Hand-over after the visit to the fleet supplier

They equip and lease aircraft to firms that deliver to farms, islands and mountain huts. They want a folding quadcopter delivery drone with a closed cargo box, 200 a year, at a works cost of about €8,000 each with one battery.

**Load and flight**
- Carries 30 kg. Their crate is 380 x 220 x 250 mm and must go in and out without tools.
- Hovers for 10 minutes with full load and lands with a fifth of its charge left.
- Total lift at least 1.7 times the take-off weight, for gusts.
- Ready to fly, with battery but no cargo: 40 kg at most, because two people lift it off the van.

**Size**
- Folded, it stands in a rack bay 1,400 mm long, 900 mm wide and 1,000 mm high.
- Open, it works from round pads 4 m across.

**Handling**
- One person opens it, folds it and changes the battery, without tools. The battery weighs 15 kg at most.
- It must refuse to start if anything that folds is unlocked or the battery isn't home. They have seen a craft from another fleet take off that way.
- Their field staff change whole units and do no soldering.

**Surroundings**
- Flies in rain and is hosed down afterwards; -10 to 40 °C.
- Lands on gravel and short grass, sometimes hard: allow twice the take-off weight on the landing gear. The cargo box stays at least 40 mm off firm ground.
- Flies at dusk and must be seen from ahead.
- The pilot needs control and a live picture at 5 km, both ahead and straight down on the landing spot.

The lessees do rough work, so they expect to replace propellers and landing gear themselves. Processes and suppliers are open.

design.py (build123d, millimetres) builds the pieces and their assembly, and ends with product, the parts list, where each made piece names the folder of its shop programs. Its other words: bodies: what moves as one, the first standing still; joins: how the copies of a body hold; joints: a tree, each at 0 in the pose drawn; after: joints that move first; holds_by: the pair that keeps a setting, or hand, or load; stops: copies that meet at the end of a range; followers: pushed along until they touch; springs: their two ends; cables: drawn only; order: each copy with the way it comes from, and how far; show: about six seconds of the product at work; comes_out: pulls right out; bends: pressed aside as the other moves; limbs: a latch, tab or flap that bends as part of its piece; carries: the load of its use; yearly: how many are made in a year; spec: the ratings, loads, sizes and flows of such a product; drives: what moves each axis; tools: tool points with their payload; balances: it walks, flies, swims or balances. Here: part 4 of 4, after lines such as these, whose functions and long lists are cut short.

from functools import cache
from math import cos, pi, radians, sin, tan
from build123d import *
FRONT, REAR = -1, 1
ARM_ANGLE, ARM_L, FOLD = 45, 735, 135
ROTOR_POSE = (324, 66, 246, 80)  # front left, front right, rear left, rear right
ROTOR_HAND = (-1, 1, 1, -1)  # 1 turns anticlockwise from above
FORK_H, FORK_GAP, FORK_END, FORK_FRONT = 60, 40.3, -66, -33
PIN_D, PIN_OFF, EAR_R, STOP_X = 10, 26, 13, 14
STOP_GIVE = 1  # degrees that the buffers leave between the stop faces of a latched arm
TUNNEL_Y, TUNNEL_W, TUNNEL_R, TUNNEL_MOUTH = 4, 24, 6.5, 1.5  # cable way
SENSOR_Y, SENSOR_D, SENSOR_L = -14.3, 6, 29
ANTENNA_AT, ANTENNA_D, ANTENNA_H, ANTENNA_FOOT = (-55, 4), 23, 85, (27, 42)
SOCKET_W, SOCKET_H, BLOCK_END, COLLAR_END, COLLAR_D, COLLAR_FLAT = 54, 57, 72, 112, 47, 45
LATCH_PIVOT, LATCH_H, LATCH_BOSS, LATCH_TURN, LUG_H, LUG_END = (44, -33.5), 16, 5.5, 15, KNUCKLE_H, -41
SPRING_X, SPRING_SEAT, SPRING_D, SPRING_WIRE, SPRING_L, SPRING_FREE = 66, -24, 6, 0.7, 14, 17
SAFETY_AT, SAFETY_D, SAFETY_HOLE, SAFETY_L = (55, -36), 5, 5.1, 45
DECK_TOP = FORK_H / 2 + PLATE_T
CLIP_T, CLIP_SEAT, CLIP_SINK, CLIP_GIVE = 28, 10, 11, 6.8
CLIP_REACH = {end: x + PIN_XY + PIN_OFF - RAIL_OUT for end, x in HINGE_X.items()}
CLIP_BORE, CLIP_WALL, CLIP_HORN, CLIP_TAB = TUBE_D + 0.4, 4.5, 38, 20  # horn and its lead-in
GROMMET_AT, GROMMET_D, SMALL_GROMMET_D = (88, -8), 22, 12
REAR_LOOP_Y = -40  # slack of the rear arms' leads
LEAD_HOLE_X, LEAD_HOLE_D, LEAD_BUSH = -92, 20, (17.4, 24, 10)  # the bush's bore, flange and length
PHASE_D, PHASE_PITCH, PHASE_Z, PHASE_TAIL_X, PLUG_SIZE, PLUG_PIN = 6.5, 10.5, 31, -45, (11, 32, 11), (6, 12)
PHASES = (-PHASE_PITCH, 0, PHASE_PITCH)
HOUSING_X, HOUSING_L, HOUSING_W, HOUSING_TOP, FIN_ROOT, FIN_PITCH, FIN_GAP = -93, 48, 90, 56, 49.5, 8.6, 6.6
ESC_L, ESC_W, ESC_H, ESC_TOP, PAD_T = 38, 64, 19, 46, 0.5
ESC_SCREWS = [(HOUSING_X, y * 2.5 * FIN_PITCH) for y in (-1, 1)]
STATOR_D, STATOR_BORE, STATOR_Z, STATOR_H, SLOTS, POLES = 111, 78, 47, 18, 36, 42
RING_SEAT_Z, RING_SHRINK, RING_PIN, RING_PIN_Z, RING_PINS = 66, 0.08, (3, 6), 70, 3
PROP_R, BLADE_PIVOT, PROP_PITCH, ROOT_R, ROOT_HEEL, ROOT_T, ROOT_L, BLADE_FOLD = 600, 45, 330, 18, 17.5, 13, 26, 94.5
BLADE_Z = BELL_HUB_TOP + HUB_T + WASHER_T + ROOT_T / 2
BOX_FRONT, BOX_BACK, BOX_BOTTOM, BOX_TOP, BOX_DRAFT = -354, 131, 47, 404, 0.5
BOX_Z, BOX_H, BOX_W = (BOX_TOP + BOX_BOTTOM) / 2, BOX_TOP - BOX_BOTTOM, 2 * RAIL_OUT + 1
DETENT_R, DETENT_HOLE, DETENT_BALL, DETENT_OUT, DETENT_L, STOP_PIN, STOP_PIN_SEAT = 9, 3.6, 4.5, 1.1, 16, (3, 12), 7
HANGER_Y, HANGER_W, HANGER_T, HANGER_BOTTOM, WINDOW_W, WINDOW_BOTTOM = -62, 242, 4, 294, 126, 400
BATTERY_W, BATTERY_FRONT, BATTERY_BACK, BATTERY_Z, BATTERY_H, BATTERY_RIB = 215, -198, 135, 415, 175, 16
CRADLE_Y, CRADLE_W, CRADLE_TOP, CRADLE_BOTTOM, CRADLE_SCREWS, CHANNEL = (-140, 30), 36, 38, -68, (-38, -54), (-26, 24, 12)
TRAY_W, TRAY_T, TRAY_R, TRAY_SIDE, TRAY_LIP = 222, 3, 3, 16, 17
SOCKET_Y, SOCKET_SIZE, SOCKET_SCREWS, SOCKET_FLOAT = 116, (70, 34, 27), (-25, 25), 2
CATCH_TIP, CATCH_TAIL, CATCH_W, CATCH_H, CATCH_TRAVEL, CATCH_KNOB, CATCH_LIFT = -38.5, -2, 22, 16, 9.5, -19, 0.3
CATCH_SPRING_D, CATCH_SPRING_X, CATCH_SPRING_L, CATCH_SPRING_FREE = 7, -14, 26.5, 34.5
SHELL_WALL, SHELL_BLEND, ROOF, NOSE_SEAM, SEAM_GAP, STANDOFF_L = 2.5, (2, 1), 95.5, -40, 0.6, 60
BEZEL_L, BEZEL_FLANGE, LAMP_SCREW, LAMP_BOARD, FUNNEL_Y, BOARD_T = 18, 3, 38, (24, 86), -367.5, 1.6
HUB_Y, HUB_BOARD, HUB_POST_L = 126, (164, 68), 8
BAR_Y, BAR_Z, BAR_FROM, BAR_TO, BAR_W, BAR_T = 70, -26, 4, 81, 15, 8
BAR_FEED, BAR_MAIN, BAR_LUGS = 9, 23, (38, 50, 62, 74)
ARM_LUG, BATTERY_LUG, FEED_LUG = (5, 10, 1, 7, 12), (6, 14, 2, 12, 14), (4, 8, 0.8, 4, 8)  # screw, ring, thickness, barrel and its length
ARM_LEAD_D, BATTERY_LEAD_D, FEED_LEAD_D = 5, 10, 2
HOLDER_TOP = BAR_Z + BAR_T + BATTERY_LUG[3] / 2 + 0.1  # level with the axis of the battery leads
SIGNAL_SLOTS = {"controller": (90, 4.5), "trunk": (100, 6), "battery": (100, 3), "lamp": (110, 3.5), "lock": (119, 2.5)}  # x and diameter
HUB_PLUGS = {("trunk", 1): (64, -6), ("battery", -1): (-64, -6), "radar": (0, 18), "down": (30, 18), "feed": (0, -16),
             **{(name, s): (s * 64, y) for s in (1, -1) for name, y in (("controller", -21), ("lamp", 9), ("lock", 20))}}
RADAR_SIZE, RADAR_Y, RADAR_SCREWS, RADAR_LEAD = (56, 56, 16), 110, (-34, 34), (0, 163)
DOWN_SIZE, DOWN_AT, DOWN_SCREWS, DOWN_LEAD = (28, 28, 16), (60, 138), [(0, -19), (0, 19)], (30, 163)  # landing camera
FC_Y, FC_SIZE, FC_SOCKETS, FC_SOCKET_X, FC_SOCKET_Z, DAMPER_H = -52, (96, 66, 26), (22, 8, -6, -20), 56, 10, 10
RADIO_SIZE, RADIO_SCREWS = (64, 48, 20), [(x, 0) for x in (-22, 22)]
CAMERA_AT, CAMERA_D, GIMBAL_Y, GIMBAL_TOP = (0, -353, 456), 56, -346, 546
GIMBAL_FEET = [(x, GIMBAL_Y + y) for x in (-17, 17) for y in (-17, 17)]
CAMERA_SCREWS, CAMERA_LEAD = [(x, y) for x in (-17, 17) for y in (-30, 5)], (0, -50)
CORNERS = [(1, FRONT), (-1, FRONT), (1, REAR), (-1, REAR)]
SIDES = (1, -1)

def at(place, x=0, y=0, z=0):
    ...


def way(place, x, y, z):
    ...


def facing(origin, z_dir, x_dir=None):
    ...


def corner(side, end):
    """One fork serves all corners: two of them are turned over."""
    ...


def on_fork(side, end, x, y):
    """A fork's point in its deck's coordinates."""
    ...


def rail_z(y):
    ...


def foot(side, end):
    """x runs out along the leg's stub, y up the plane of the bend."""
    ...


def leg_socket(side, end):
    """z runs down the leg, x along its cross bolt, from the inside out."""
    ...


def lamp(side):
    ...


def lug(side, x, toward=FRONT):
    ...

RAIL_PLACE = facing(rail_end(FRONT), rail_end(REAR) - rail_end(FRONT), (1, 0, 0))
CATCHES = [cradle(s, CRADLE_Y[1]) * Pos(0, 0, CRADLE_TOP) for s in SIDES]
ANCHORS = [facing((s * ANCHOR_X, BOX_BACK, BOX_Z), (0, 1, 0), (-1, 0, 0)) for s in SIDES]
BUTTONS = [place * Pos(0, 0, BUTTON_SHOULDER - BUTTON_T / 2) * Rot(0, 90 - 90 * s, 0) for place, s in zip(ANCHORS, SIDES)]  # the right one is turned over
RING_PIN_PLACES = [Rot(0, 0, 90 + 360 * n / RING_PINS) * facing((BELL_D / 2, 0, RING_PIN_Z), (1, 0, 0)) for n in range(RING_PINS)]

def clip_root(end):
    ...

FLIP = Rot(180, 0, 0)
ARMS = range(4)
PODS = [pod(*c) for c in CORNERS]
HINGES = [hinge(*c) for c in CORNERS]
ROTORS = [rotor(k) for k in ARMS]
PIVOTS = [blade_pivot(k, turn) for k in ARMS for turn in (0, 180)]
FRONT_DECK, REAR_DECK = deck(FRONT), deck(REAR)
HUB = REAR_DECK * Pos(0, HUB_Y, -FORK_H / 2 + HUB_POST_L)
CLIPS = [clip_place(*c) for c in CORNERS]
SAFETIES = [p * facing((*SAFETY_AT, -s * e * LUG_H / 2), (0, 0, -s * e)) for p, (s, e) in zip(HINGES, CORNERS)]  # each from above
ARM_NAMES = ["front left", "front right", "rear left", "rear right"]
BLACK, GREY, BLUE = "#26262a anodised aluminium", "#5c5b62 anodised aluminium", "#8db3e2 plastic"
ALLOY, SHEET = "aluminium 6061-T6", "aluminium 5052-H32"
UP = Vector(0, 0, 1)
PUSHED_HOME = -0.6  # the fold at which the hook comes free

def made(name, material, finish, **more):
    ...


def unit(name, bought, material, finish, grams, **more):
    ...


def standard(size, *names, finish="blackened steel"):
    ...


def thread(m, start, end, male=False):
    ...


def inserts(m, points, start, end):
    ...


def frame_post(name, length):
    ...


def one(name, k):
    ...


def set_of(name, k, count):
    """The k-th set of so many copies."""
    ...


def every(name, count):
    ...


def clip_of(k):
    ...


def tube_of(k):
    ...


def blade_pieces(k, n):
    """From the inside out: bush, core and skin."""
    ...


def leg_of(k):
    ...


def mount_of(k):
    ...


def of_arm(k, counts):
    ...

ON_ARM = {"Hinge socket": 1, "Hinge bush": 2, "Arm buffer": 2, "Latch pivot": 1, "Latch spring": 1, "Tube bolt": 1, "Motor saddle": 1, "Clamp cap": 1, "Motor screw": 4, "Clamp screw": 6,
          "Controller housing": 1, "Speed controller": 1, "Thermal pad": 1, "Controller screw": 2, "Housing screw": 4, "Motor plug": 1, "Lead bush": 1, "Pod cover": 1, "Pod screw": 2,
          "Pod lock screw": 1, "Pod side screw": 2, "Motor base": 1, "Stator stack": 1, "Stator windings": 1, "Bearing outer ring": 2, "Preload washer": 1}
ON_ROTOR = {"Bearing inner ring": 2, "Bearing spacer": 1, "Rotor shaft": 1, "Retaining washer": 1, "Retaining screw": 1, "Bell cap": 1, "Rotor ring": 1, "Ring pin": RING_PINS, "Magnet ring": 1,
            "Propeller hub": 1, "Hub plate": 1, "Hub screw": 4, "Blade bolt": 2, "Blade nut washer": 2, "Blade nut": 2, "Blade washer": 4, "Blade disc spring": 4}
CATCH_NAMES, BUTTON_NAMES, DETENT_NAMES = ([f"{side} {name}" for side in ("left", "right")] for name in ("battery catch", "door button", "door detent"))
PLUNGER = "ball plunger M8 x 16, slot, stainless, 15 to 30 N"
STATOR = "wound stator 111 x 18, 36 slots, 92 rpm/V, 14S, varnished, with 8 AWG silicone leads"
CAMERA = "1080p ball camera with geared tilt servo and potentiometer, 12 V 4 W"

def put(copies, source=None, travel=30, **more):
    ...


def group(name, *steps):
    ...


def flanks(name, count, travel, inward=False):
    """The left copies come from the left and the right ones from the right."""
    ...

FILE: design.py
def arm_steps(k):
    a, h, p = ARM_NAMES[k], HINGES[k], PODS[k]
    up, out, pin, name = way(p, 0, 0, 1), way(h, 1, 0, 0), way(h, 0, 0, 1), lambda piece: one(piece, k)
    some = lambda piece: set_of(piece, k, {**ON_ARM, **ON_ROTOR}[piece])
    lower, upper = zip(some("Bearing outer ring"), some("Bearing inner ring"))
    return [
        group(f"{a} bell", put(name("Rotor ring")), put(name("Magnet ring"), -up, 40), put(name("Bell cap"), up),
              *(put(copy, way(ROTORS[k] * place, 0, 0, 1), 10) for copy, place in zip(some("Ring pin"), RING_PIN_PLACES)), put(name("Rotor shaft"), up, 60)),
        group(f"{a} motor", put(name("Motor base")), put(name("Preload washer"), up), put(list(upper), up), put(name("Bearing spacer"), -up, 45), put(list(lower), -up),
              put([name("Stator stack"), name("Stator windings")], up, 40), put(f"@{a} bell", up, 60), put(name("Retaining washer"), -up), put(name("Retaining screw"), -up)),
        group(f"{a} controller", put(name("Controller housing")), put(name("Thermal pad"), -up), put(name("Speed controller"), -up), put(some("Controller screw"), up)),
        group(f"{a} latch", put(name("Arm latch")), put(name("Latch magnet"), -out, 10)),
        # The controller comes straight down, with its leads through the bush; the motor and its plug then slide onto it.
        group(f"{a} drive", put(name("Motor saddle")), put(name("Lead bush"), up, 20), put(f"@{a} controller", up, 40), put(some("Housing screw"), -up, 50),
              put([f"@{a} motor", name("Motor plug")], path=[out * 20, up * 40]), put(some("Motor screw"), -up, 40)),
        group(f"{a} arm", put(name("Hinge socket")), put(some("Hinge bush")[0], pin), put(some("Hinge bush")[1], -pin), put(some("Arm buffer"), -out, 15),
              put(tube_of(k), out, 100), put(name("Tube bolt"), pin, 60), put(f"@{a} drive", up), put(name("Clamp cap"), -up), put(some("Clamp screw"), -up),
              put(name("Pod cover"), -up, 80), put([*some("Pod screw"), name("Pod lock screw")], -up),
              *(put(screw, way(p, 0, s, 0)) for screw, s in zip(some("Pod side screw"), SIDES))),
        put(f"@{a} arm", path=[out * 2, way(h, 0, -1, 0) * 8, out * 60]), put(name("Hinge pin"), way(FRONT_DECK, 0, 0, 1), 70), put(name("Pin clip"), (CORNERS[k][0], 0, 0), 20),
        put(name("Latch spring"), way(h, 0, -1, 0), 20), put(f"@{a} latch", path=[way(h, -1.9, -4.5, 0), way(h, 0, -7, 0), way(h, 25, -25, 0)]), put(name("Latch pivot"), pin, 50),
        put(name("Safety pin"), way(SAFETIES[k], 0, 0, 1), 60)]


def propeller_steps(k):
    """It is built on the bench, where the heads of the blade bolts rest on the table."""
    a, up, some = ARM_NAMES[k], way(PODS[k], 0, 0, 1), lambda piece: set_of(piece, k, ON_ROTOR[piece])
    washers, springs = some("Blade washer"), some("Blade disc spring")
    blades = [f"{a} blade {n + 1}" for n in range(2)]
    return [*(group(name, *(put(shot, up) for shot in blade_pieces(k, n))) for n, name in enumerate(blades)),
            group(f"{a} propeller", put(one("Propeller hub", k)), put(some("Blade bolt"), -up, 50), put(washers[::2], up, 45),
                  *(put(f"@{name}", up, 45) for name in blades), put(washers[1::2], up), put(springs[::2], up), put(springs[1::2], up),
                  put(one("Hub plate", k), up), put(some("Blade nut washer"), up), put(some("Blade nut"), up)),
            put(f"@{a} propeller", up), put(some("Hub screw"), up, 55)]


def catch_steps(n):
    out = way(CATCHES[n], 1, 0, 0)
    return [group(CATCH_NAMES[n], put(one("Catch case", n)), put(one("Catch spring", n), -out, 45), put(one("Battery catch", n), -out, 45), put(one("Catch knob", n), UP)),
            put(f"@{CATCH_NAMES[n]}", UP), put(set_of("Case screw", n, 4), UP, 35)]


def anchor_steps(n):
    aft = Vector(0, 1, 0)
    return group(BUTTON_NAMES[n], put(one("Button anchor", n)), put([one("Detent body", n), one("Detent ball", n)], -aft, 25), put(one("Button stop", n), aft, 15))


def skid_steps(n):
    steps = [put(one("Skid", n))]
    for k in (n, n + 2):
        along, down, across_leg = way(foot(*CORNERS[k]), 1, 0, 0), way(leg_socket(*CORNERS[k]), 0, 0, 1), way(leg_socket(*CORNERS[k]), 1, 0, 0)
        steps += [put(one("Skid spigot", k), along, 45), put(leg_of(k), along, 45), put(set_of("Skid pin", k, 2), across_leg), put(one("Skid foot", k), along=leg_of(k)),
                  put(mount_of(k), -down, 50), put(one("Leg bolt", k), across_leg, 45), put(one("Leg nut", k), -across_leg, 15)]
    return group(f"skid {n + 1}", *steps)

def assembly_order():
    up, aft, rail = way(FRONT_DECK, 0, 0, 1), way(FRONT_DECK, 0, 1, 0), way(RAIL_PLACE, 0, 0, 1)
    forks = [group(f"fork {k + 1}", put(one("Hinge fork", k)), put(one("Catch sleeve", k), up, 70), put(one("Lock sensor", k), (-CORNERS[k][0], 0, 0), 40)) for k in ARMS]
    return [
        put("Front bottom plate-1"), put(every("Clinch nut", 4), up, 10), put("Small grommet-1", up, 10), put(every("Front rail bracket", 2), aft, 40), put(every("Side rail", 2), rail, 75), put(every("Rear rail bracket", 2), rail, 75),
        *flanks("Tongue bolt", 2, 50), *flanks("Tongue nut", 2, 20, True),
        group("rear top", put("Rear top plate-1"), put(set_of("Clinch nut", 2, 2), -up, 10), put("Deck post-1", -up), put("Deck post screw-1", up)),
        put("@rear top", aft, 40), *forks, put(["@fork 1"], up), put(["@fork 2"], up), put(["@fork 3"], -up), put(["@fork 4"], -up),
        group("front top", put("Front top plate-1"), put("Radio-1", -up), put(every("Radio screw", 2), up), put(every("Grommet", 2), up, 10), put(every("Nose post", 6), up),
              put(every("Post screw", 6), -up), put(every("Damper", 4), up), put("Flight controller-1", up, 70), put(every("Flight controller screw", 4), up, 40)),
        put("@front top", up), put(set_of("Bracket bolt", 0, 4), up, 90),
        group("rear bottom", put("Rear bottom plate-1"), put(set_of("Clinch nut", 3, 2), -up, 10)),
        put("@rear bottom", -up), put(set_of("Bracket bolt", 1, 4), -up, 90), put("Deck post screw-2", -up),
        skid_steps(0), skid_steps(1), put("@skid 1", -up), put("@skid 2", -up), put(every("Corner bolt", 16), up, 90),
        *flanks("Rail sleeve", 6, 40), *flanks("Arm clip", 1, 30), *flanks("Rear arm clip", 1, 30), *flanks("Clip bolt", 4, 100), *flanks("Clip washer", 4, 20, True), *flanks("Clip nut", 4, 20, True),
        group("cradle", put("Battery tray-1"), *flanks("Cradle block", 2, 20), *flanks("Battery guide", 2, 20, True), *flanks("Tray screw", 4, 25, True),
              put(set_of("Small grommet", 1, 2), UP, 10), put("Battery socket-1", UP), put(every("Socket washer", 2), -UP), put(every("Socket screw", 2), -UP)),
        put("@cradle", -UP, 130), *flanks("Hanger plate", 1, 10), *flanks("Hanger bolt", 4, 55), *catch_steps(0), *catch_steps(1),
        *(step for k in ARMS for step in arm_steps(k)),
        put(["Small grommet-2", "Small grommet-5"], -up, 10), put("Height radar-1", -up), put(every("Radar screw", 2), -up),
        put("Landing camera-1", -up), put(every("Landing camera screw", 2), -up), put(every("Board post", 4), up),
        put("Distribution board-1", up), put(every("Board screw", 4), up), group("bars", put("Bar holder-1"), put(every("Bus bar", 2), up)), put("@bars", up, 70), put(every("Holder screw", 2), up),
        put([*every("Arm lug", 8), *every("Battery lug", 2), *every("Feed lug", 2)], up), put([*every("Arm lug screw", 8), *every("Battery lug screw", 2), *every("Bar screw", 2)], up),
        put("Bar lid-1", up, 60), put(every("Lid screw", 3), up, 45),
        group("camera", put(["Camera yoke-1", "Camera head-1", "Camera window-1"]), put(set_of("Damper", 1, 4), UP), put("Camera bracket-1", UP, 50), put(every("Camera screw", 4), UP)),
        *(group(f"lamp {n + 1}", put(one("Lamp bezel", n)), put(set_of("Lamp lens", n, 2), (0, -1, 0), 20)) for n in range(2)),
        group("nose", put("Nose-1"), put("@lamp 1", (0, 1, 0), 100), put("@lamp 2", (0, 1, 0), 100), put(every("Lamp board", 2), (0, 1, 0), 100), put(every("Lamp screw", 4), (0, 1, 0), 100)),
        put(every("Antenna", 2), up, 60), group("nose back", put("Nose back-1"), put("Nose seal-1", up, 10)), put("@nose back", up, 100), put(set_of("Nose screw", 2, 2), up),
        put("@nose", -aft, 150), put(every("Nose screw", 4), up),
        put("@camera", -up), put(every("Camera bracket screw", 4), -up, 20),
        put("Rear cover-1", up, 100), put(every("Rear cover screw", 4), up, 130),
        group("box floor", put("Box floor-1"), *flanks("Box frame", 1, 10), *flanks("Box rivet", 4, 15)),
        anchor_steps(0), anchor_steps(1), group("box", put("Cargo box-1"), *(put(f"@{name}", (0, 1, 0)) for name in BUTTON_NAMES), put("@box floor", (0, 1, 0), 460), *flanks("Box sleeve", 2, 40)),
        put("@box", -UP, 120), *flanks("Box bolt", 2, 60), *flanks("Box washer", 2, 20, True), *flanks("Box nut", 2, 20, True), put("Box door-1", (0, 1, 0), 40),
        put(every("Turn button", 2), (0, 1, 0), 20), put(every("Button screw", 2), (0, 1, 0), 20),
        put("Battery-1", UP, 260, aside={one(name, n): way(CATCHES[n], CATCH_TRAVEL, 0, 0) for n in range(2) for name in ("Battery catch", "Catch knob")}),
        *(step for k in ARMS for step in propeller_steps(k))]


def hinge_joint(name, on, moves, place, **more):
    return {"name": name, "type": "hinge", "on": on, "moves": moves, "at": place.position, "axis": way(place, 0, 0, 1), **more}


def slide_joint(name, on, moves, place, travel, **more):
    return {**hinge_joint(name, on, moves, place, range=[0, travel], **more), "type": "slide"}


def stowed(k):
    """Blades back along the arm, a little to the outside of the fold."""
    side, end = CORNERS[k]
    a = ARM_NAMES[k]
    return {f"{a} rotor": (90 - 8 * side * end - ROTOR_POSE[k] + 180) % 360 - 180, f"{a} blade 1": 90, f"{a} blade 2": -90}


def arm_joints(k):
    a = ARM_NAMES[k]
    # The latch and its safety pin hold an open arm, and a clip holds a folded one.
    # A blade is held by friction: two disc springs press the nylon washers onto its bush, and in flight its own pull sets it straight.
    unpinned = {f"{a} safety": SAFETY_L}
    return [hinge_joint(f"{a} fold", "frame", f"{a} arm", HINGES[k] * Pos(0, PIN_OFF, 0), range=[-STOP_GIVE, FOLD],
                        after={**unpinned, f"{a} latch": LATCH_TURN, **stowed(k), f"{a} clip": CLIP_GIVE}, holds_by=[one("Arm latch", k), one("Catch sleeve", k)]),
            hinge_joint(f"{a} latch", f"{a} arm", f"{a} latch", HINGES[k] * Pos(LATCH_PIVOT), range=[0, LATCH_TURN], after={**unpinned, f"{a} fold": PUSHED_HOME}),
            slide_joint(f"{a} safety", f"{a} arm", f"{a} safety", SAFETIES[k], SAFETY_L, comes_out=True),
            hinge_joint(f"{a} rotor", f"{a} arm", f"{a} rotor", PODS[k] * Pos(0, 0, STATOR_Z)),
            *(hinge_joint(f"{a} blade {n + 1}", f"{a} rotor", f"{a} blade {n + 1}", PIVOTS[2 * k + n] * Pos(0, 0, BLADE_Z), range=[-BLADE_FOLD, BLADE_FOLD],
                          holds_by=[one("Blade washer", 4 * k + 2 * n + 1), one("Blade bush", 2 * k + n)]) for n in range(2))]


def all_arms(joint, value):
    return {f"{a} {joint}": value for a in ARM_NAMES}


def spin(turns):
    return {f"{a} rotor": 360 * turns * hand for a, hand in zip(ARM_NAMES, ROTOR_HAND)}


def rounded(points, d):
    """Points and headings along a line of corners, each bent to four diameters' radius or as near to it as there is room."""
    legs = [b - a for a, b in zip(points, points[1:])]
    turns = [0, *(tan(radians(a.get_angle(b) / 2)) for a, b in zip(legs, legs[1:])), 0]
    room = [leg.length / max(a + b, 0.01) for leg, a, b in zip(legs, turns, turns[1:])]
    marks = [(points[0], legs[0])]
    for n in range(1, len(legs)):
        back = min(4 * d, room[n - 1], room[n]) * turns[n]
        marks += [(points[n] - legs[n - 1].normalized() * back, legs[n - 1]), (points[n] + legs[n].normalized() * back, legs[n])]
    marks.append((points[-1], legs[-1]))
    return [(p, heading.normalized()) for n, (p, heading) in enumerate(marks) if n == len(marks) - 1 or (p - marks[n + 1][0]).length > 0.5]


def cable(d, colour, *runs):
    """Each run is a body and its corners; between two runs the cable hangs free."""
    return {"d": d, "finish": f"{colour} rubber", "through": [[body, p, heading] for body, points in runs for p, heading in rounded(points, d)]}


def on(place, side, *points):
    return [at(place, side * x, y, z) for x, y, z in points]


def along_rail(side, lane):
    """From the rear deck to the front one, through the channels of the cradle blocks."""
    return [Vector(side * (TRAY_W + CHANNEL[2]) / 2, y, rail_z(y) + lane) for y in (BATTERY_BACK + 17, CRADLE_Y[0] - CRADLE_W / 2)]


def barrel_end(place, size):
    _, ring, _, barrel, length = size
    return at(place, 0.75 * ring + length, 0, barrel / 2 + 0.1)


def from_hub(name, side):
    """From a plug of the distribution board over to its slot, and out through the bulkhead; those further aft arch higher."""
    (x, y), (slot, d) = HUB_PLUGS[name, side], SIGNAL_SLOTS[name]
    arch, level = 20 + 0.45 * y, HOLDER_TOP - d / 2
    return [at(HUB, x, y, BOARD_T), at(REAR_DECK, x, HUB_Y + y, arch), *on(REAR_DECK, side, (slot, HUB_Y - 40, arch), (slot, 56, level), (slot, -SENSOR_Y if name == "lock" else 22, level))]


def to_flight_controller(side, socket, low):
    """Up through the grommet, each cable in a quarter of its own."""
    dx, dy = ((-3, -4), (2.5, -5), (3, 2.5), (-3.5, 3.5))[socket]
    x, y, z = GROMMET_AT[0] + dx, GROMMET_AT[1] + dy, DECK_TOP + DAMPER_H + FC_SOCKET_Z
    return on(FRONT_DECK, side, (x, y, low), (x, y, z + (0, 0, 9, 18)[socket]), (FC_SOCKET_X + (13, 20, 22, 24)[socket], FC_Y + FC_SOCKETS[socket], z), (FC_SOCKET_X, FC_Y + FC_SOCKETS[socket], z))


def arm_cable(k, d, colour, level, inboard):
    """From the deck through fork, socket and tube to the speed controller. Folding draws 47 mm out of its loop between the deck plates."""
    side, end = CORNERS[k]
    tunnel = [at(corner(side, end), x, TUNNEL_Y, -side * end * level) for x in (FORK_END - 6, -24)]
    socket = [at(HINGES[k], x, 7, -side * end * level) for x in (STOP_X + 2, BLOCK_END)]
    rise = [at(PODS[k], x, level, z) for x, z in ((-300, -8), (LEAD_HOLE_X, -8), (LEAD_HOLE_X, ESC_TOP - ESC_H))]
    return cable(d, colour, ("frame", inboard + tunnel), (f"{ARM_NAMES[k]} arm", socket + rise))


def arm_cables(k):
    side, end = CORNERS[k]
    sensor = at(corner(side, end), FORK_END, SENSOR_Y)
    for pole, colour, level in ((1, "black", -6), (-1, "red", 0)):
        crosses = pole != side
        x = BAR_LUGS[2 * (not crosses) + (end == REAR)]
        start = [barrel_end(lug(pole, x), ARM_LUG), *on(REAR_DECK, pole, (x, 24, HOLDER_TOP - ARM_LEAD_D / 2))]
        if end == REAR:
            under = [(pole * side * x, REAR_LOOP_Y, -26), (56, REAR_LOOP_Y, -26)] if crosses and pole > 0 else [(pole * side * x, REAR_LOOP_Y, level)]  # the battery leads lie between the two
            way_in = on(REAR_DECK, side, *under, (110, REAR_LOOP_Y, level))
        else:
            way_in = on(REAR_DECK, side, (pole * side * x, -8, level + 18), (98, -48, level + 18))
            way_in += along_rail(side, level - 13) + on(FRONT_DECK, side, (116, 26, level), (74, 26, level), (74, -10, level))
        yield arm_cable(k, ARM_LEAD_D, colour, level, start + way_in)
    if end == REAR:
        yield arm_cable(k, 4.5, "black", 6, from_hub("controller", side) + on(REAR_DECK, side, (84, REAR_LOOP_Y, 6), (110, REAR_LOOP_Y, 6)))
        yield cable(2.5, "grey", ("frame", from_hub("lock", side) + on(REAR_DECK, side, (135, -SENSOR_Y, 0)) + [sensor]))
    else:
        yield arm_cable(k, 4.5, "black", 6, to_flight_controller(side, 0, 6)[::-1] + on(FRONT_DECK, side, (56, -12, 6), (56, -42, 6), (103, -42, 6), (103, 4, 6)))
        yield cable(2.5, "grey", ("frame", [sensor, *to_flight_controller(side, 1, 0)]))
    for y, colour in zip(PHASES, ("red", "yellow", "blue")):
        phase = on(PODS[k], 1, (HOUSING_X + ESC_L / 2 + PLUG_SIZE[0], y, PHASE_Z), (PHASE_TAIL_X - PHASE_D / 2, y, PHASE_Z))
        yield cable(PHASE_D, colour, (f"{ARM_NAMES[k]} arm", phase))


def body_cables():
    socket_y, socket_z, radio_x = SOCKET_Y + SOCKET_SIZE[1] / 2, BATTERY_Z + 12, RADIO_SIZE[0] / 2
    for s, colour in zip(SIDES, ("black", "red")):
        x, feed_y = s * BAR_MAIN, HUB_Y + HUB_PLUGS["feed"][1]
        yield cable(BATTERY_LEAD_D, colour, ("frame", [Vector(x, socket_y, socket_z), Vector(x, socket_y + 26, socket_z), at(REAR_DECK, x, -42, HOLDER_TOP), barrel_end(lug(s, BAR_MAIN), BATTERY_LUG)]))
        feed = on(REAR_DECK, s, (BAR_FEED, 96, BAR_Z + BAR_T + FEED_LUG[3] / 2 + 0.1), (BAR_FEED, 96, 8), (1.5, feed_y, 8))
        yield cable(FEED_LEAD_D, colour, ("frame", [barrel_end(lug(s, BAR_FEED, REAR), FEED_LUG), *feed, at(HUB, s * 1.5, feed_y - HUB_Y, BOARD_T)]))
    yield cable(3, "grey", ("frame", from_hub("battery", -1) + on(REAR_DECK, -1, (100, -12, -24), (100, -46, -24)) + [Vector(-32, socket_y + 22, socket_z), Vector(-32, socket_y, socket_z)]))
    yield cable(6, "black", ("frame", from_hub("trunk", 1) + on(REAR_DECK, 1, (100, -8, 22), (110, -45, 22)) + along_rail(1, -4) + on(FRONT_DECK, 1, (116, 24, 9)) + to_flight_controller(1, 2, 9)))
    for s in SIDES:
        to_lamp = on(FRONT_DECK, s, (115, 30, 21), (112, -45, 21)) + [at(lamp(s), 0, 0, z) for z in (-32, -BOARD_T)]
        yield cable(3.5, "grey", ("frame", from_hub("lamp", s) + on(REAR_DECK, s, (110, -2, 26), (118, -42, 26)) + along_rail(s, 5) + to_lamp))
    stud = [(*on_fork(1, FRONT, *ANTENNA_AT), z) for z in (DECK_TOP - 2, 13)]
    yield cable(2.5, "black", ("frame", on(FRONT_DECK, 1, *stud) + to_flight_controller(1, 3, 13)))
    yield cable(2.5, "black", ("frame", on(FRONT_DECK, -1, *stud, (60, 14, 14), (radio_x, 14, 14))))
    yield cable(4, "black", ("frame", on(FRONT_DECK, -1, (radio_x, -5.5, 15)) + to_flight_controller(-1, 2, 15)))
    camera = [Vector(0, GIMBAL_Y + 23, GIMBAL_TOP - 2.5), *on(FRONT_DECK, 1, (*CAMERA_LEAD, -68), (*CAMERA_LEAD, -14))]
    yield cable(3, "black", ("frame", camera + to_flight_controller(-1, 3, -14)))
    radar = on(REAR_DECK, 1, (0, RADAR_Y + RADAR_SIZE[1] / 2, -43), (*RADAR_LEAD, -43), (*RADAR_LEAD, 2))
    yield cable(3, "grey", ("frame", radar + [at(REAR_DECK, 0, HUB_Y + HUB_PLUGS["radar"][1], 2), at(HUB, *HUB_PLUGS["radar"], BOARD_T)]))
    x, y = HUB_PLUGS["down"]
    down = on(REAR_DECK, 1, (DOWN_AT[0] - DOWN_SIZE[0] / 2, DOWN_AT[1], -43), (DOWN_LEAD[0], DOWN_AT[1], -43), (*DOWN_LEAD, -43), (*DOWN_LEAD, 2), (x, HUB_Y + y, 2))
    yield cable(3, "black", ("frame", down + [at(HUB, x, y, BOARD_T)]))


def show():
    stow = {name: value + 360 * 5 * ROTOR_HAND[k] * name.endswith("rotor") for k in ARMS for name, value in stowed(k).items()}
    rotors = {name: value for name, value in stow.items() if name.endswith("rotor")}
    return [{"light": True, "seconds": 0.2}, {"move": {**spin(4), "camera tilt": 90}, "seconds": 2.2, "steady": True}, {"move": {**rotors, "camera tilt": 0}, "seconds": 1},
            {"move": {**stow, **all_arms("safety", SAFETY_L), **all_arms("fold", PUSHED_HOME)}, "seconds": 0.7}, {"move": all_arms("latch", LATCH_TURN), "seconds": 0.2},
            {"move": all_arms("fold", FOLD), "seconds": 1.6}, {"move": all_arms("latch", 0), "seconds": 0.1}, {"move": all_arms("safety", 0), "seconds": 0.2}]


product = {
    "name": "Folding delivery quadcopter, 30 kg",
    "yearly": 200,
    "balances": True,
    "pieces": {
        **{k: v for name in ("Front top plate", "Front bottom plate", "Rear top plate", "Rear bottom plate", "Side rail", "Front rail bracket", "Rear rail bracket", "Hinge fork",
                             "Cradle block", "Hanger plate", "Bell cap", "Propeller hub", "Hub plate", "Motor saddle", "Clamp cap", "Catch case",
                             *(m[:-2] for m in map(mount_of, ARMS))) for k, v in made(name, ALLOY, BLACK).items()},
        **{k: v for name in ("Hinge socket", "Arm latch", "Battery catch", "Controller housing", "Motor base", "Front leg", "Rear leg", "Skid") for k, v in made(name, ALLOY, GREY).items()},
        **{k: v for name in ("Skid spigot", "Box sleeve", "Rail sleeve", "Bearing spacer") for k, v in made(name, ALLOY, "aluminium").items()},
        **made("Battery tray", SHEET, BLACK), **made("Box floor", SHEET, "aluminium"), **made("Box frame", ALLOY, "aluminium"),
        **made("Hinge pin", "stainless steel 420", "stainless steel"), **made("Catch sleeve", "stainless steel 303", "stainless steel"),
        **made("Rotor shaft", "stainless steel 420", "stainless steel"), **made("Retaining washer", "stainless steel 303", "stainless steel"),
        **made("Latch spring", "stainless steel 304", "stainless steel"), **made("Catch spring", "stainless steel 304", "stainless steel"), **made("Blade bush", "phosphor bronze", "bronze"),
        **made("Rotor ring", "mild steel S235", "#8e8c94 nickel"), **made("Bus bar", "copper", "tin"),
        **made("Nose", "PC-ABS", BLUE), **made("Nose back", "PC-ABS", BLUE), **made("Rear cover", "PC-ABS", BLUE), **made("Pod cover", "PA6-GF30", "#605f66 plastic"),
        **made("Clockwise blade", "PA6-GF30", "#2a2a2c plastic"), **made("Anticlockwise blade", "PA6-GF30", "#2a2a2c plastic"),
        **made("Clockwise blade core", "PA6-GF30", "#2a2a2c plastic"), **made("Anticlockwise blade core", "PA6-GF30", "#2a2a2c plastic"),
        **made("Cargo box", "foam", "#232326 plastic"), **made("Box door", "foam", "#232326 plastic"), **made("Skid foot", "rubber EPDM", "#4a4a4f rubber"),
        **made("Arm clip", "PA6-GF30", "#45464c plastic"), **made("Rear arm clip", "PA6-GF30", "#2a2a2c plastic"), **made("Battery guide", "acetal (POM)", "black plastic"),
        **made("Bar holder", "PA12", "#202024 plastic"), **made("Bar lid", "PA12", "#202024 plastic"), **made("Camera bracket", "PA12", "#66656b plastic"), **made("Lamp bezel", "PA12", "#202024 plastic"),
        **made("Turn button", ALLOY, BLACK), **made("Button anchor", ALLOY, "aluminium"),
        **made("Distribution board", "FR4", "green"), **made("Lamp board", "FR4", "white"),
        # The arm tubes are no stock parts: the tube maker cuts and drills them to order
        **unit("Left arm tube", "carbon fibre tube 40 x 36 x 733, ground and drilled, left", "carbon fibre and epoxy", "#1c1c1e plastic", 270),
        **unit("Right arm tube", "carbon fibre tube 40 x 36 x 733, ground and drilled, right", "carbon fibre and epoxy", "#1c1c1e plastic", 270),
        **unit("Stator stack", STATOR, "laminated silicon steel", "steel", 395), **unit("Stator windings", STATOR, "copper", "copper", 240),
        **unit("Magnet ring", "set of 42 arc magnets N45SH 7 x 4.5 x 18 in a spacing comb", "neodymium", "nickel", 190),
        **unit("Speed controller", "potted brushless speed controller, field-oriented, 61 V, 80 A, 200 A peak, CAN and pulse input, IPX6", "potted board", "black plastic", 110,
               threads=inserts(3, [(0, y) for _, y in ESC_SCREWS], 0, -6)),
        **unit("Thermal pad", "thermal pad 38 x 64 x 0.5, 6 W/mK", "silicone", "grey rubber", 3),
        **unit("Preload washer", "wave spring washer for a 32 mm bearing seat, 31.6 x 26.4 x 0.4, 50 N", "spring steel", "bright steel", 0.7, flexible=True),
        **unit("Ring pin", "slotted spring pin ISO 8752 3 x 6, heavy duty, stainless", "stainless spring steel", "stainless steel", 0.2, flexible=True),
        **unit("Blade disc spring", "disc spring DIN 2093 C, 16 x 8.2 x 0.4, 154 N, free height 0.9, stainless", "stainless spring steel", "stainless steel", 0.47, flexible=True),
        **unit("Detent body", PLUNGER, "stainless steel 303", "stainless steel", 4.8, threads=[thread(8, (0, 0, -DETENT_L), (0, 0, 0), True)]),
        **unit("Detent ball", PLUNGER, "hardened steel", "hardened steel", 0.37),
        **unit("Arm buffer", "polyurethane rubber buffer 10 x 10, 90 Shore A, 275 N/mm", "polyurethane rubber", "black rubber", 0.95),
        **unit("Safety pin", "detent pin 5 x 40 with knob and lanyard, stainless, 12 kN double shear", "stainless steel 304", "stainless steel", 11),
        **unit("Motor plug", "three-pole motor plug with 6 mm gold bullets, 150 A, keyed and sealed", "PA66 and gold-plated brass", "black plastic", 16),
        **unit("Lead bush", "flanged rubber cable bush for a 20 mm hole, 10 long", "rubber EPDM", "black rubber", 1.2),
        **unit("Nose seal", "self-adhesive foam sealing tape 6 x 2, closed cells", "EPDM foam", "black rubber", 0.6),
        **unit("Socket washer", "large washer ISO7093 M5, 15 x 1", "stainless steel", "stainless steel", 1.2),
        **unit("Socket screw", "shoulder screw 5 x 8, M4, 12.9", "alloy steel 12.9", "blackened steel", 3.7, threads=[thread(4, (0, 0, -2), (0, 0, -8), True)]),
        **unit("Catch knob", "shoulder screw 5 x 10, M4, 12.9", "alloy steel 12.9", "blackened steel", 4, threads=[thread(4, (0, 0, -2), (0, 0, -8), True)]),
        **unit("Hinge bush", "flanged composite bush 10 x 12 x 12, flange 18", "mild steel strip with sintered bronze and PTFE lining", "tin-plated steel", 4.2),
        **unit("Lock sensor", "Hall switch in a 6 mm barrel, 5 V, IP67", "stainless steel", "stainless steel", 8),
        **unit("Blade bolt", "shoulder screw 8 x 30, M6, ISO 7379, 12.9", "alloy steel 12.9", "blackened steel", 19, threads=[thread(6, (0, 0, -2.6), (0, 0, -11), True)]),
        **unit("Latch pivot", "shoulder screw 5 x 30, M4, 12.9", "alloy steel 12.9", "blackened steel", 7.1, threads=[thread(4, (0, 0, -2), (0, 0, -8), True)]),
        **unit("Button screw", "shoulder screw 5 x 6, M4, 12.9", "alloy steel 12.9", "blackened steel", 3.4, threads=[thread(4, (0, 0, -2), (0, 0, -8), True)]),
        **unit("Battery", "lithium-ion flight battery 14S 51.8 V 46 Ah, 500 A peak, with protection board, thermistors, fuse, precharge and current sensor", "lithium cells in a PC-ABS case",
               "#1d1d20 plastic", 13000),
        **unit("Battery socket", "blind-mate battery socket 60 V, 250 A, 500 A peak, with guide pins and last-mating data contacts", "PA66 and gold-plated copper", "black plastic", 110,
               threads=inserts(4, [(x, 0) for x in SOCKET_SCREWS], 0, 10)),
        **unit("Flight controller", "flight controller 12 V 6 W with gyroscopes, accelerometers, compass, barometer, satellite receiver and two picture inputs, IP67", "aluminium case", GREY, 210),
        **unit("Radio", "command and video radio 2.4 GHz, 10 km, 12 V 5 W", "aluminium case", BLACK, 75, threads=inserts(3, RADIO_SCREWS, 0, -7)),
        **unit("Height radar", "height radar 24 GHz, 12 V 1.5 W, CAN, IP67", "ABS case", "black plastic", 60),
        **unit("Landing camera", "1080p fixed camera 28 x 28 x 16, lens 90 degrees along the picture, 12 V 1.5 W, IP67", "ABS case", "black plastic", 30),
        **unit("Antenna", "satellite and 2.4 GHz antenna post 23 x 88, M8 stud, lead with MMCX plug", "ASA", BLUE, 35, threads=[thread(8, (0, 0, 0), (0, 0, -12), True)]),
        **unit("Camera yoke", CAMERA, "aluminium", GREY, 85, threads=inserts(3, [(x, y - CAMERA_AT[1]) for x, y in GIMBAL_FEET], GIMBAL_TOP - CAMERA_AT[2], GIMBAL_TOP - CAMERA_AT[2] - 5)),
        **unit("Camera head", CAMERA, "aluminium", GREY, 70), **unit("Camera window", CAMERA, "glass", "#c8ccd4 plastic", 2),
        **unit("Lamp lens", "LED collimator lens 16 x 14, 30 degrees, yellow", "acrylic", "#ecec1c plastic", 3),
        **unit("Damper", "rubber damper 8 x 10, M3 stud and M3 hole", "rubber NR", "black rubber", 1.5, threads=[thread(3, (0, 0, 0), (0, 0, -5), True), *inserts(3, [(0, 0)], DAMPER_H, DAMPER_H - 5)]),
        **unit("Grommet", "rubber grommet for a 22 mm hole, 3 mm panel", "rubber EPDM", "black rubber", 2.4),
        **unit("Small grommet", "rubber grommet for a 12 mm hole, 12 x 5, 3 mm panel", "rubber EPDM", "black rubber", 1.1),
        **frame_post("Nose post", STANDOFF_L), **frame_post("Deck post", FORK_H),  # the deck post keeps the narrow rear top plate from buckling under full thrust
        **unit("Board post", "hexagon standoff M3 x 8, male-female, stud 4, brass", "brass", "nickel", 1.6, threads=[thread(3, (0, 0, 0), (0, 0, -4), True), *inserts(3, [(0, 0)], HUB_POST_L, 2)]),
        **unit("Arm lug", "copper cable lug 6 mm2, M5", "copper", "tin", 2.5), **unit("Battery lug", "copper cable lug 25 mm2, M6", "copper", "tin", 11),
        **unit("Feed lug", "copper cable lug 0.5 mm2, M4", "copper", "tin", 0.8),
        # An outer and an inner ring are one sealed bearing 6002-2RS with C3 clearance; its balls and seals are left out
        **standard("BEARING 6002", "Bearing outer ring", "Bearing inner ring", finish="steel"), **standard("MAGNET 4x2", "Latch magnet", finish="nickel"),
        # Every screw that goes into tapped metal, the shoulder screws too, has a nylon locking patch that these names leave out
        **standard("ISO4762 M6x75", "Corner bolt", "Bracket bolt"), **standard("ISO4762 M6x8", "Battery lug screw"), **standard("ISO4762 M6x50", "Clip bolt"), **standard("ISO4762 M5x50", "Tube bolt"),
        **standard("ISO4762 M5x12", "Motor screw"), **standard("ISO4762 M4x16", "Clamp screw"), **standard("ISO4762 M5x8", "Arm lug screw"), **standard("ISO4762 M4x45", "Hub screw"),
        **standard("ISO4762 M3x30", "Lid screw"), **standard("ISO4762 M3x25", "Case screw"),
        **standard("ISO4762 M4x10", "Housing screw"), **standard("ISO4762 M3x8", "Controller screw"), **standard("ISO7380 M6x50", "Box bolt"), **standard("ISO7380 M6x45", "Hanger bolt"),
        **standard("ISO7380 M6x40", "Tongue bolt"), **standard("ISO7380 M6x16", "Retaining screw"), **standard("ISO7380 M5x40", "Leg bolt"), **standard("ISO7380 M5x16", "Tray screw"),
        **standard("ISO7380 M4x16", "Camera bracket screw"), **standard("ISO7380 M4x10", "Pod lock screw", "Post screw", "Nose screw", "Deck post screw"),
        **standard("ISO7380 M4x8", "Pod side screw", "Bar screw", "Rear cover screw"), **standard("ISO7380 M4x6", "Pod screw"),
        **standard("ISO7380 M3x8", "Radio screw", "Camera screw"), **standard("ISO7380 M3x6", "Flight controller screw", "Board screw", "Radar screw", "Landing camera screw", "Holder screw"),
        **standard("TAPPING 2.9x13", "Lamp screw"), **standard("ISO7040 M6", "Tongue nut", "Box nut", "Clip nut", "Blade nut"), **standard("ISO7040 M5", "Leg nut"),
        **standard("ISO2338 4x24", "Skid pin", finish="stainless steel"),
        **standard("ISO2338 3x12", "Button stop", finish="stainless steel"), **standard("DIN6799 8", "Pin clip"),
        **standard("RIVET 4x4", "Box rivet", finish="aluminium"), **standard("NYLON M8", "Blade washer", finish="black plastic"), **standard("ISO7089 M6", "Clip washer", "Box washer", "Blade nut washer"),
        **standard("CLINCH M4", "Clinch nut", finish="stainless steel"),
    },
    "bodies": {
        "frame": [],
        **{f"{a} arm": [tube_of(k), *of_arm(k, ON_ARM)] for k, a in enumerate(ARM_NAMES)},
        **{f"{a} latch": [one("Arm latch", k), one("Latch magnet", k)] for k, a in enumerate(ARM_NAMES)},
        **{f"{a} safety": [one("Safety pin", k)] for k, a in enumerate(ARM_NAMES)},
        **{f"{a} rotor": of_arm(k, ON_ROTOR) for k, a in enumerate(ARM_NAMES)},
        **{f"{a} blade {n + 1}": blade_pieces(k, n) for k, a in enumerate(ARM_NAMES) for n in range(2)},
        **{name: [one("Turn button", n)] for n, name in enumerate(BUTTON_NAMES)},
        **{name: [one("Detent ball", n)] for n, name in enumerate(DETENT_NAMES)},
        **{name: [one("Battery catch", n), one("Catch knob", n)] for n, name in enumerate(CATCH_NAMES)},
        "camera": ["Camera head-1", "Camera window-1"], "battery": ["Battery-1"], "door": ["Box door-1"],
    },
    "joins": [
        *([one(a, k), one(b, k), how] for k in ARMS for a, b, how in (
            ("Lock sensor", "Hinge fork", "glue"), ("Latch magnet", "Arm latch", "glue"), ("Stator stack", "Motor base", "glue"),
            ("Magnet ring", "Rotor ring", "glue"), ("Bell cap", "Rotor ring", "press"), ("Rotor shaft", "Bell cap", "press"), ("Motor plug", "Speed controller", "press"),
            ("Lead bush", "Motor saddle", "press"))),
        *([pin, one("Bell cap", k), "press"] for k in ARMS for pin in set_of("Ring pin", k, RING_PINS)),
        *([blade_pieces(k, n)[shot], blade_pieces(k, n)[shot - 1], "overmould"] for k in ARMS for n in range(2) for shot in (1, 2)),
        *([buffer, one("Hinge socket", k), "glue"] for k in ARMS for buffer in set_of("Arm buffer", k, 2)),
        *([one(f"{end} rail bracket", n), one("Side rail", n), "glue"] for end in ("Front", "Rear") for n in range(2)),
        *([one("Bus bar", n), "Bar holder-1", "glue"] for n in range(2)), *([one("Button stop", n), one("Button anchor", n), "press"] for n in range(2)),
        ["Nose seal-1", "Nose back-1", "glue"], *([grommet, "Battery tray-1", "snap"] for grommet in set_of("Small grommet", 1, 2)),
        *([tube_of(k), one(name, k), how] for k in ARMS for name, how in (("Hinge socket", "glue"), ("Motor saddle", "clamp"), ("Clamp cap", "clamp"))),
        *([copy, one(seat, k), "press"] for k in ARMS for name, seat in (("Hinge bush", "Hinge socket"), ("Bearing inner ring", "Rotor shaft")) for copy in set_of(name, k, 2)),
        *([one("Bearing outer ring", 2 * k), one("Motor base", k), "glue"] for k in ARMS),
        *([one("Skid spigot", k), other, "glue"] for k in ARMS for other in (leg_of(k), one("Skid", k % 2))),
        *([one("Skid foot", k), leg_of(k), "press"] for k in ARMS),  # the rubber is stretched over leg and skid
        *([one("Lamp lens", n), one("Lamp bezel", n // 2), "glue"] for n in range(4)), *([anchor, "Cargo box-1", "glue"] for anchor in every("Button anchor", 2)),
        *([grommet, "Front top plate-1", "snap"] for grommet in every("Grommet", 2)),
        # The nuts are clinched: the plate flows into their grooves
        *([nut, f"{plate} plate-1", "press"] for nut, plate in zip(every("Clinch nut", 8), ["Front bottom"] * 4 + ["Rear top"] * 2 + ["Rear bottom"] * 2)),
        *([one(f"{end} rail bracket", n), f"{plate} plate-1", "glue"] for end, plate in (("Front", "Front bottom"), ("Rear", "Rear top")) for n in range(2)),
        ["Small grommet-1", "Front bottom plate-1", "snap"], ["Small grommet-2", "Rear bottom plate-1", "snap"], ["Small grommet-5", "Rear bottom plate-1", "snap"],
    ],
    "joints": [
        *(joint for k in ARMS for joint in arm_joints(k)),
        hinge_joint("camera tilt", "frame", "camera", facing(CAMERA_AT, (1, 0, 0)), range=[0, 90]),
        *(hinge_joint(name, "frame", name, BUTTONS[n], range=[0, 90], holds_by=[one("Detent ball", n), one("Turn button", n)]) for n, name in enumerate(BUTTON_NAMES)),
        *(slide_joint(name, "frame", name, ANCHORS[n] * Pos(0, DETENT_R, 0) * FLIP, DETENT_OUT) for n, name in enumerate(DETENT_NAMES)),
        *(slide_joint(name, "frame", name, CATCHES[n] * facing((CATCH_KNOB, 0, CATCH_H / 2), (1, 0, 0)), CATCH_TRAVEL) for n, name in enumerate(CATCH_NAMES)),
        {"name": "battery lift", "type": "slide", "on": "frame", "moves": "battery", "at": [0, 0, BATTERY_Z], "axis": [0, 0, 1], "range": [0, 220], "comes_out": True, "holds_by": "hand",
         "after": dict.fromkeys(CATCH_NAMES, CATCH_TRAVEL)},
        {"name": "door pull", "type": "slide", "on": "frame", "moves": "door", "at": [0, BOX_BACK, BOX_Z], "axis": [0, 1, 0], "range": [0, 60], "comes_out": True,
         "after": dict.fromkeys(BUTTON_NAMES, 90)},
    ],
    "stops": [*({"joint": f"{a} {joint}", "at": angle, "between": [one(piece, k), one("Hinge socket", k)]} for k, a in enumerate(ARM_NAMES)
                for joint, piece, ends in (("fold", "Hinge fork", (-STOP_GIVE, FOLD)), ("latch", "Arm latch", (0, LATCH_TURN)), ("safety", "Safety pin", (0,))) for angle in ends),
              *({"joint": names[n], "at": end, "between": [one(piece, n) for piece in pieces]} for n in range(2)
                for names, pieces, travel in ((CATCH_NAMES, ("Catch knob", "Catch case"), CATCH_TRAVEL), (BUTTON_NAMES, ("Turn button", "Button stop"), 90)) for end in (0, travel))],
    # The clip's horn bends along its whole length
    "limbs": [{"name": f"{ARM_NAMES[k]} clip", "of": clip_of(k), "box": [[clip_root(end)[0] - CLIP_WALL, -CLIP_T, 0], [CLIP_REACH[end] + 35, CLIP_T, 40]],
               "at": at(CLIPS[k], *clip_root(end)), "axis": way(CLIPS[k], 0, -1, 0), "range": [0, CLIP_GIVE]} for k, (_, end) in enumerate(CORNERS)],
    "followers": [*({"joint": f"{a} clip", "between": [f"{a} clip", tube_of(k)], "toward": -1} for k, a in enumerate(ARM_NAMES)),
                  *({"joint": name, "between": [one("Detent ball", n), one("Turn button", n)], "toward": -1} for n, name in enumerate(DETENT_NAMES))],
    "bends": [[buffer, one("Hinge fork", k)] for k in ARMS for buffer in set_of("Arm buffer", k, 2)],
    "springs": [*({"copy": one("Latch spring", k), "from": [f"{a} arm", at(HINGES[k], SPRING_X, SPRING_SEAT)], "to": [f"{a} latch", at(HINGES[k], SPRING_X, SPRING_SEAT - SPRING_L)]}
                  for k, a in enumerate(ARM_NAMES)),
                *({"copy": one("Catch spring", n), "from": [name, at(CATCHES[n], CATCH_SPRING_X, 0, CATCH_H / 2)], "to": ["frame", at(CATCHES[n], CATCH_SPRING_X + CATCH_SPRING_L, 0, CATCH_H / 2)]}
                  for n, name in enumerate(CATCH_NAMES))],
    "drives": [*({"joint": f"{a} rotor", "by": [one("Stator stack", k), one("Magnet ring", k)], "rated": 7.5, "peak": 15, "speed": 3500 * 6} for k, a in enumerate(ARM_NAMES)),
               {"joint": "camera tilt", "by": ["Camera yoke-1", "Camera head-1"], "rated": 0.1, "peak": 0.18, "speed": 60}],
    # The cargo stands between the lips of the floor; what is tall is lashed to the two box frames
    "tools": [{"on": "Box floor-1", "at": [0, HANGER_Y, BOX_Z], "payload_kg": 30}],
    "carries": [{"on": ["Box floor-1"], "newtons": 300}],
    "spec": {"grams": 40000, "volts": 51.8, "watts": 9500},  # in hover with the full load
    # Rails
    #   51.8 V (42 to 58.8), 185 A in hover with the full load, limited to 480 A by the speed controllers: battery (protection board, fuse, precharge), socket, two 25 mm2 leads, bus bars.
    #   The distribution board takes two leads from the bars. It has three 100 V converters, each behind a fuse, a suppressor and a diode of its own.
    #   12 V, 1 A, flight: flight controller and radio alone. Either of two converters carries it, through a diode.
    #   12 V, 1.5 A, accessories: the third converter; each camera, radar, each lamp and the 5 V regulator have a resettable fuse each.
    #   5 V, 0.2 A: regulator on the distribution board; lock sensors.
    # Loads
    #   Each motor: three 8 AWG phase leads and a plug to the speed controller in its pod (80 A, 200 A peak; no encoder, it estimates the rotor angle and brakes electrically).
    #   Each speed controller: two 10 AWG leads from the bus bars, and a five-core CAN and pulse lead (front: flight controller; rear: distribution board and trunk).
    #   Lock sensors: three-core leads (front: flight controller; rear: distribution board and trunk). An open latch blocks arming, and so does a pack that is not home on its data contacts.
    #   Blades: the flight controller runs the rotors at idle first, and refuses take-off if current or vibration shows a folded blade.
    #   Lamps: two-core leads from a switch on the distribution board, which the flight controller sets through the trunk.
    #   Camera with its tilt servo, and radio: one lead each to the flight controller. Height radar and battery data: CAN leads to the distribution board.
    #   Landing camera: one lead to the distribution board; its picture goes on through a screened pair in the trunk.
    #   Antennas: coaxial leads, left to the satellite receiver, right to the radio.
    #   Stop: a handset command cuts the four speed controllers; lifting the battery isolates the craft.
    # The leads run in braided sleeves and are tied at the cradle blocks; sleeves, ties and signal plugs are left out
    "cables": [*(lead for k in ARMS for lead in arm_cables(k)), *body_cables()],
    # Each arm's leads are drawn through its fork before it is pinned, and all are plugged before the covers go on
    "order": assembly_order(),
    "show": show(),
}
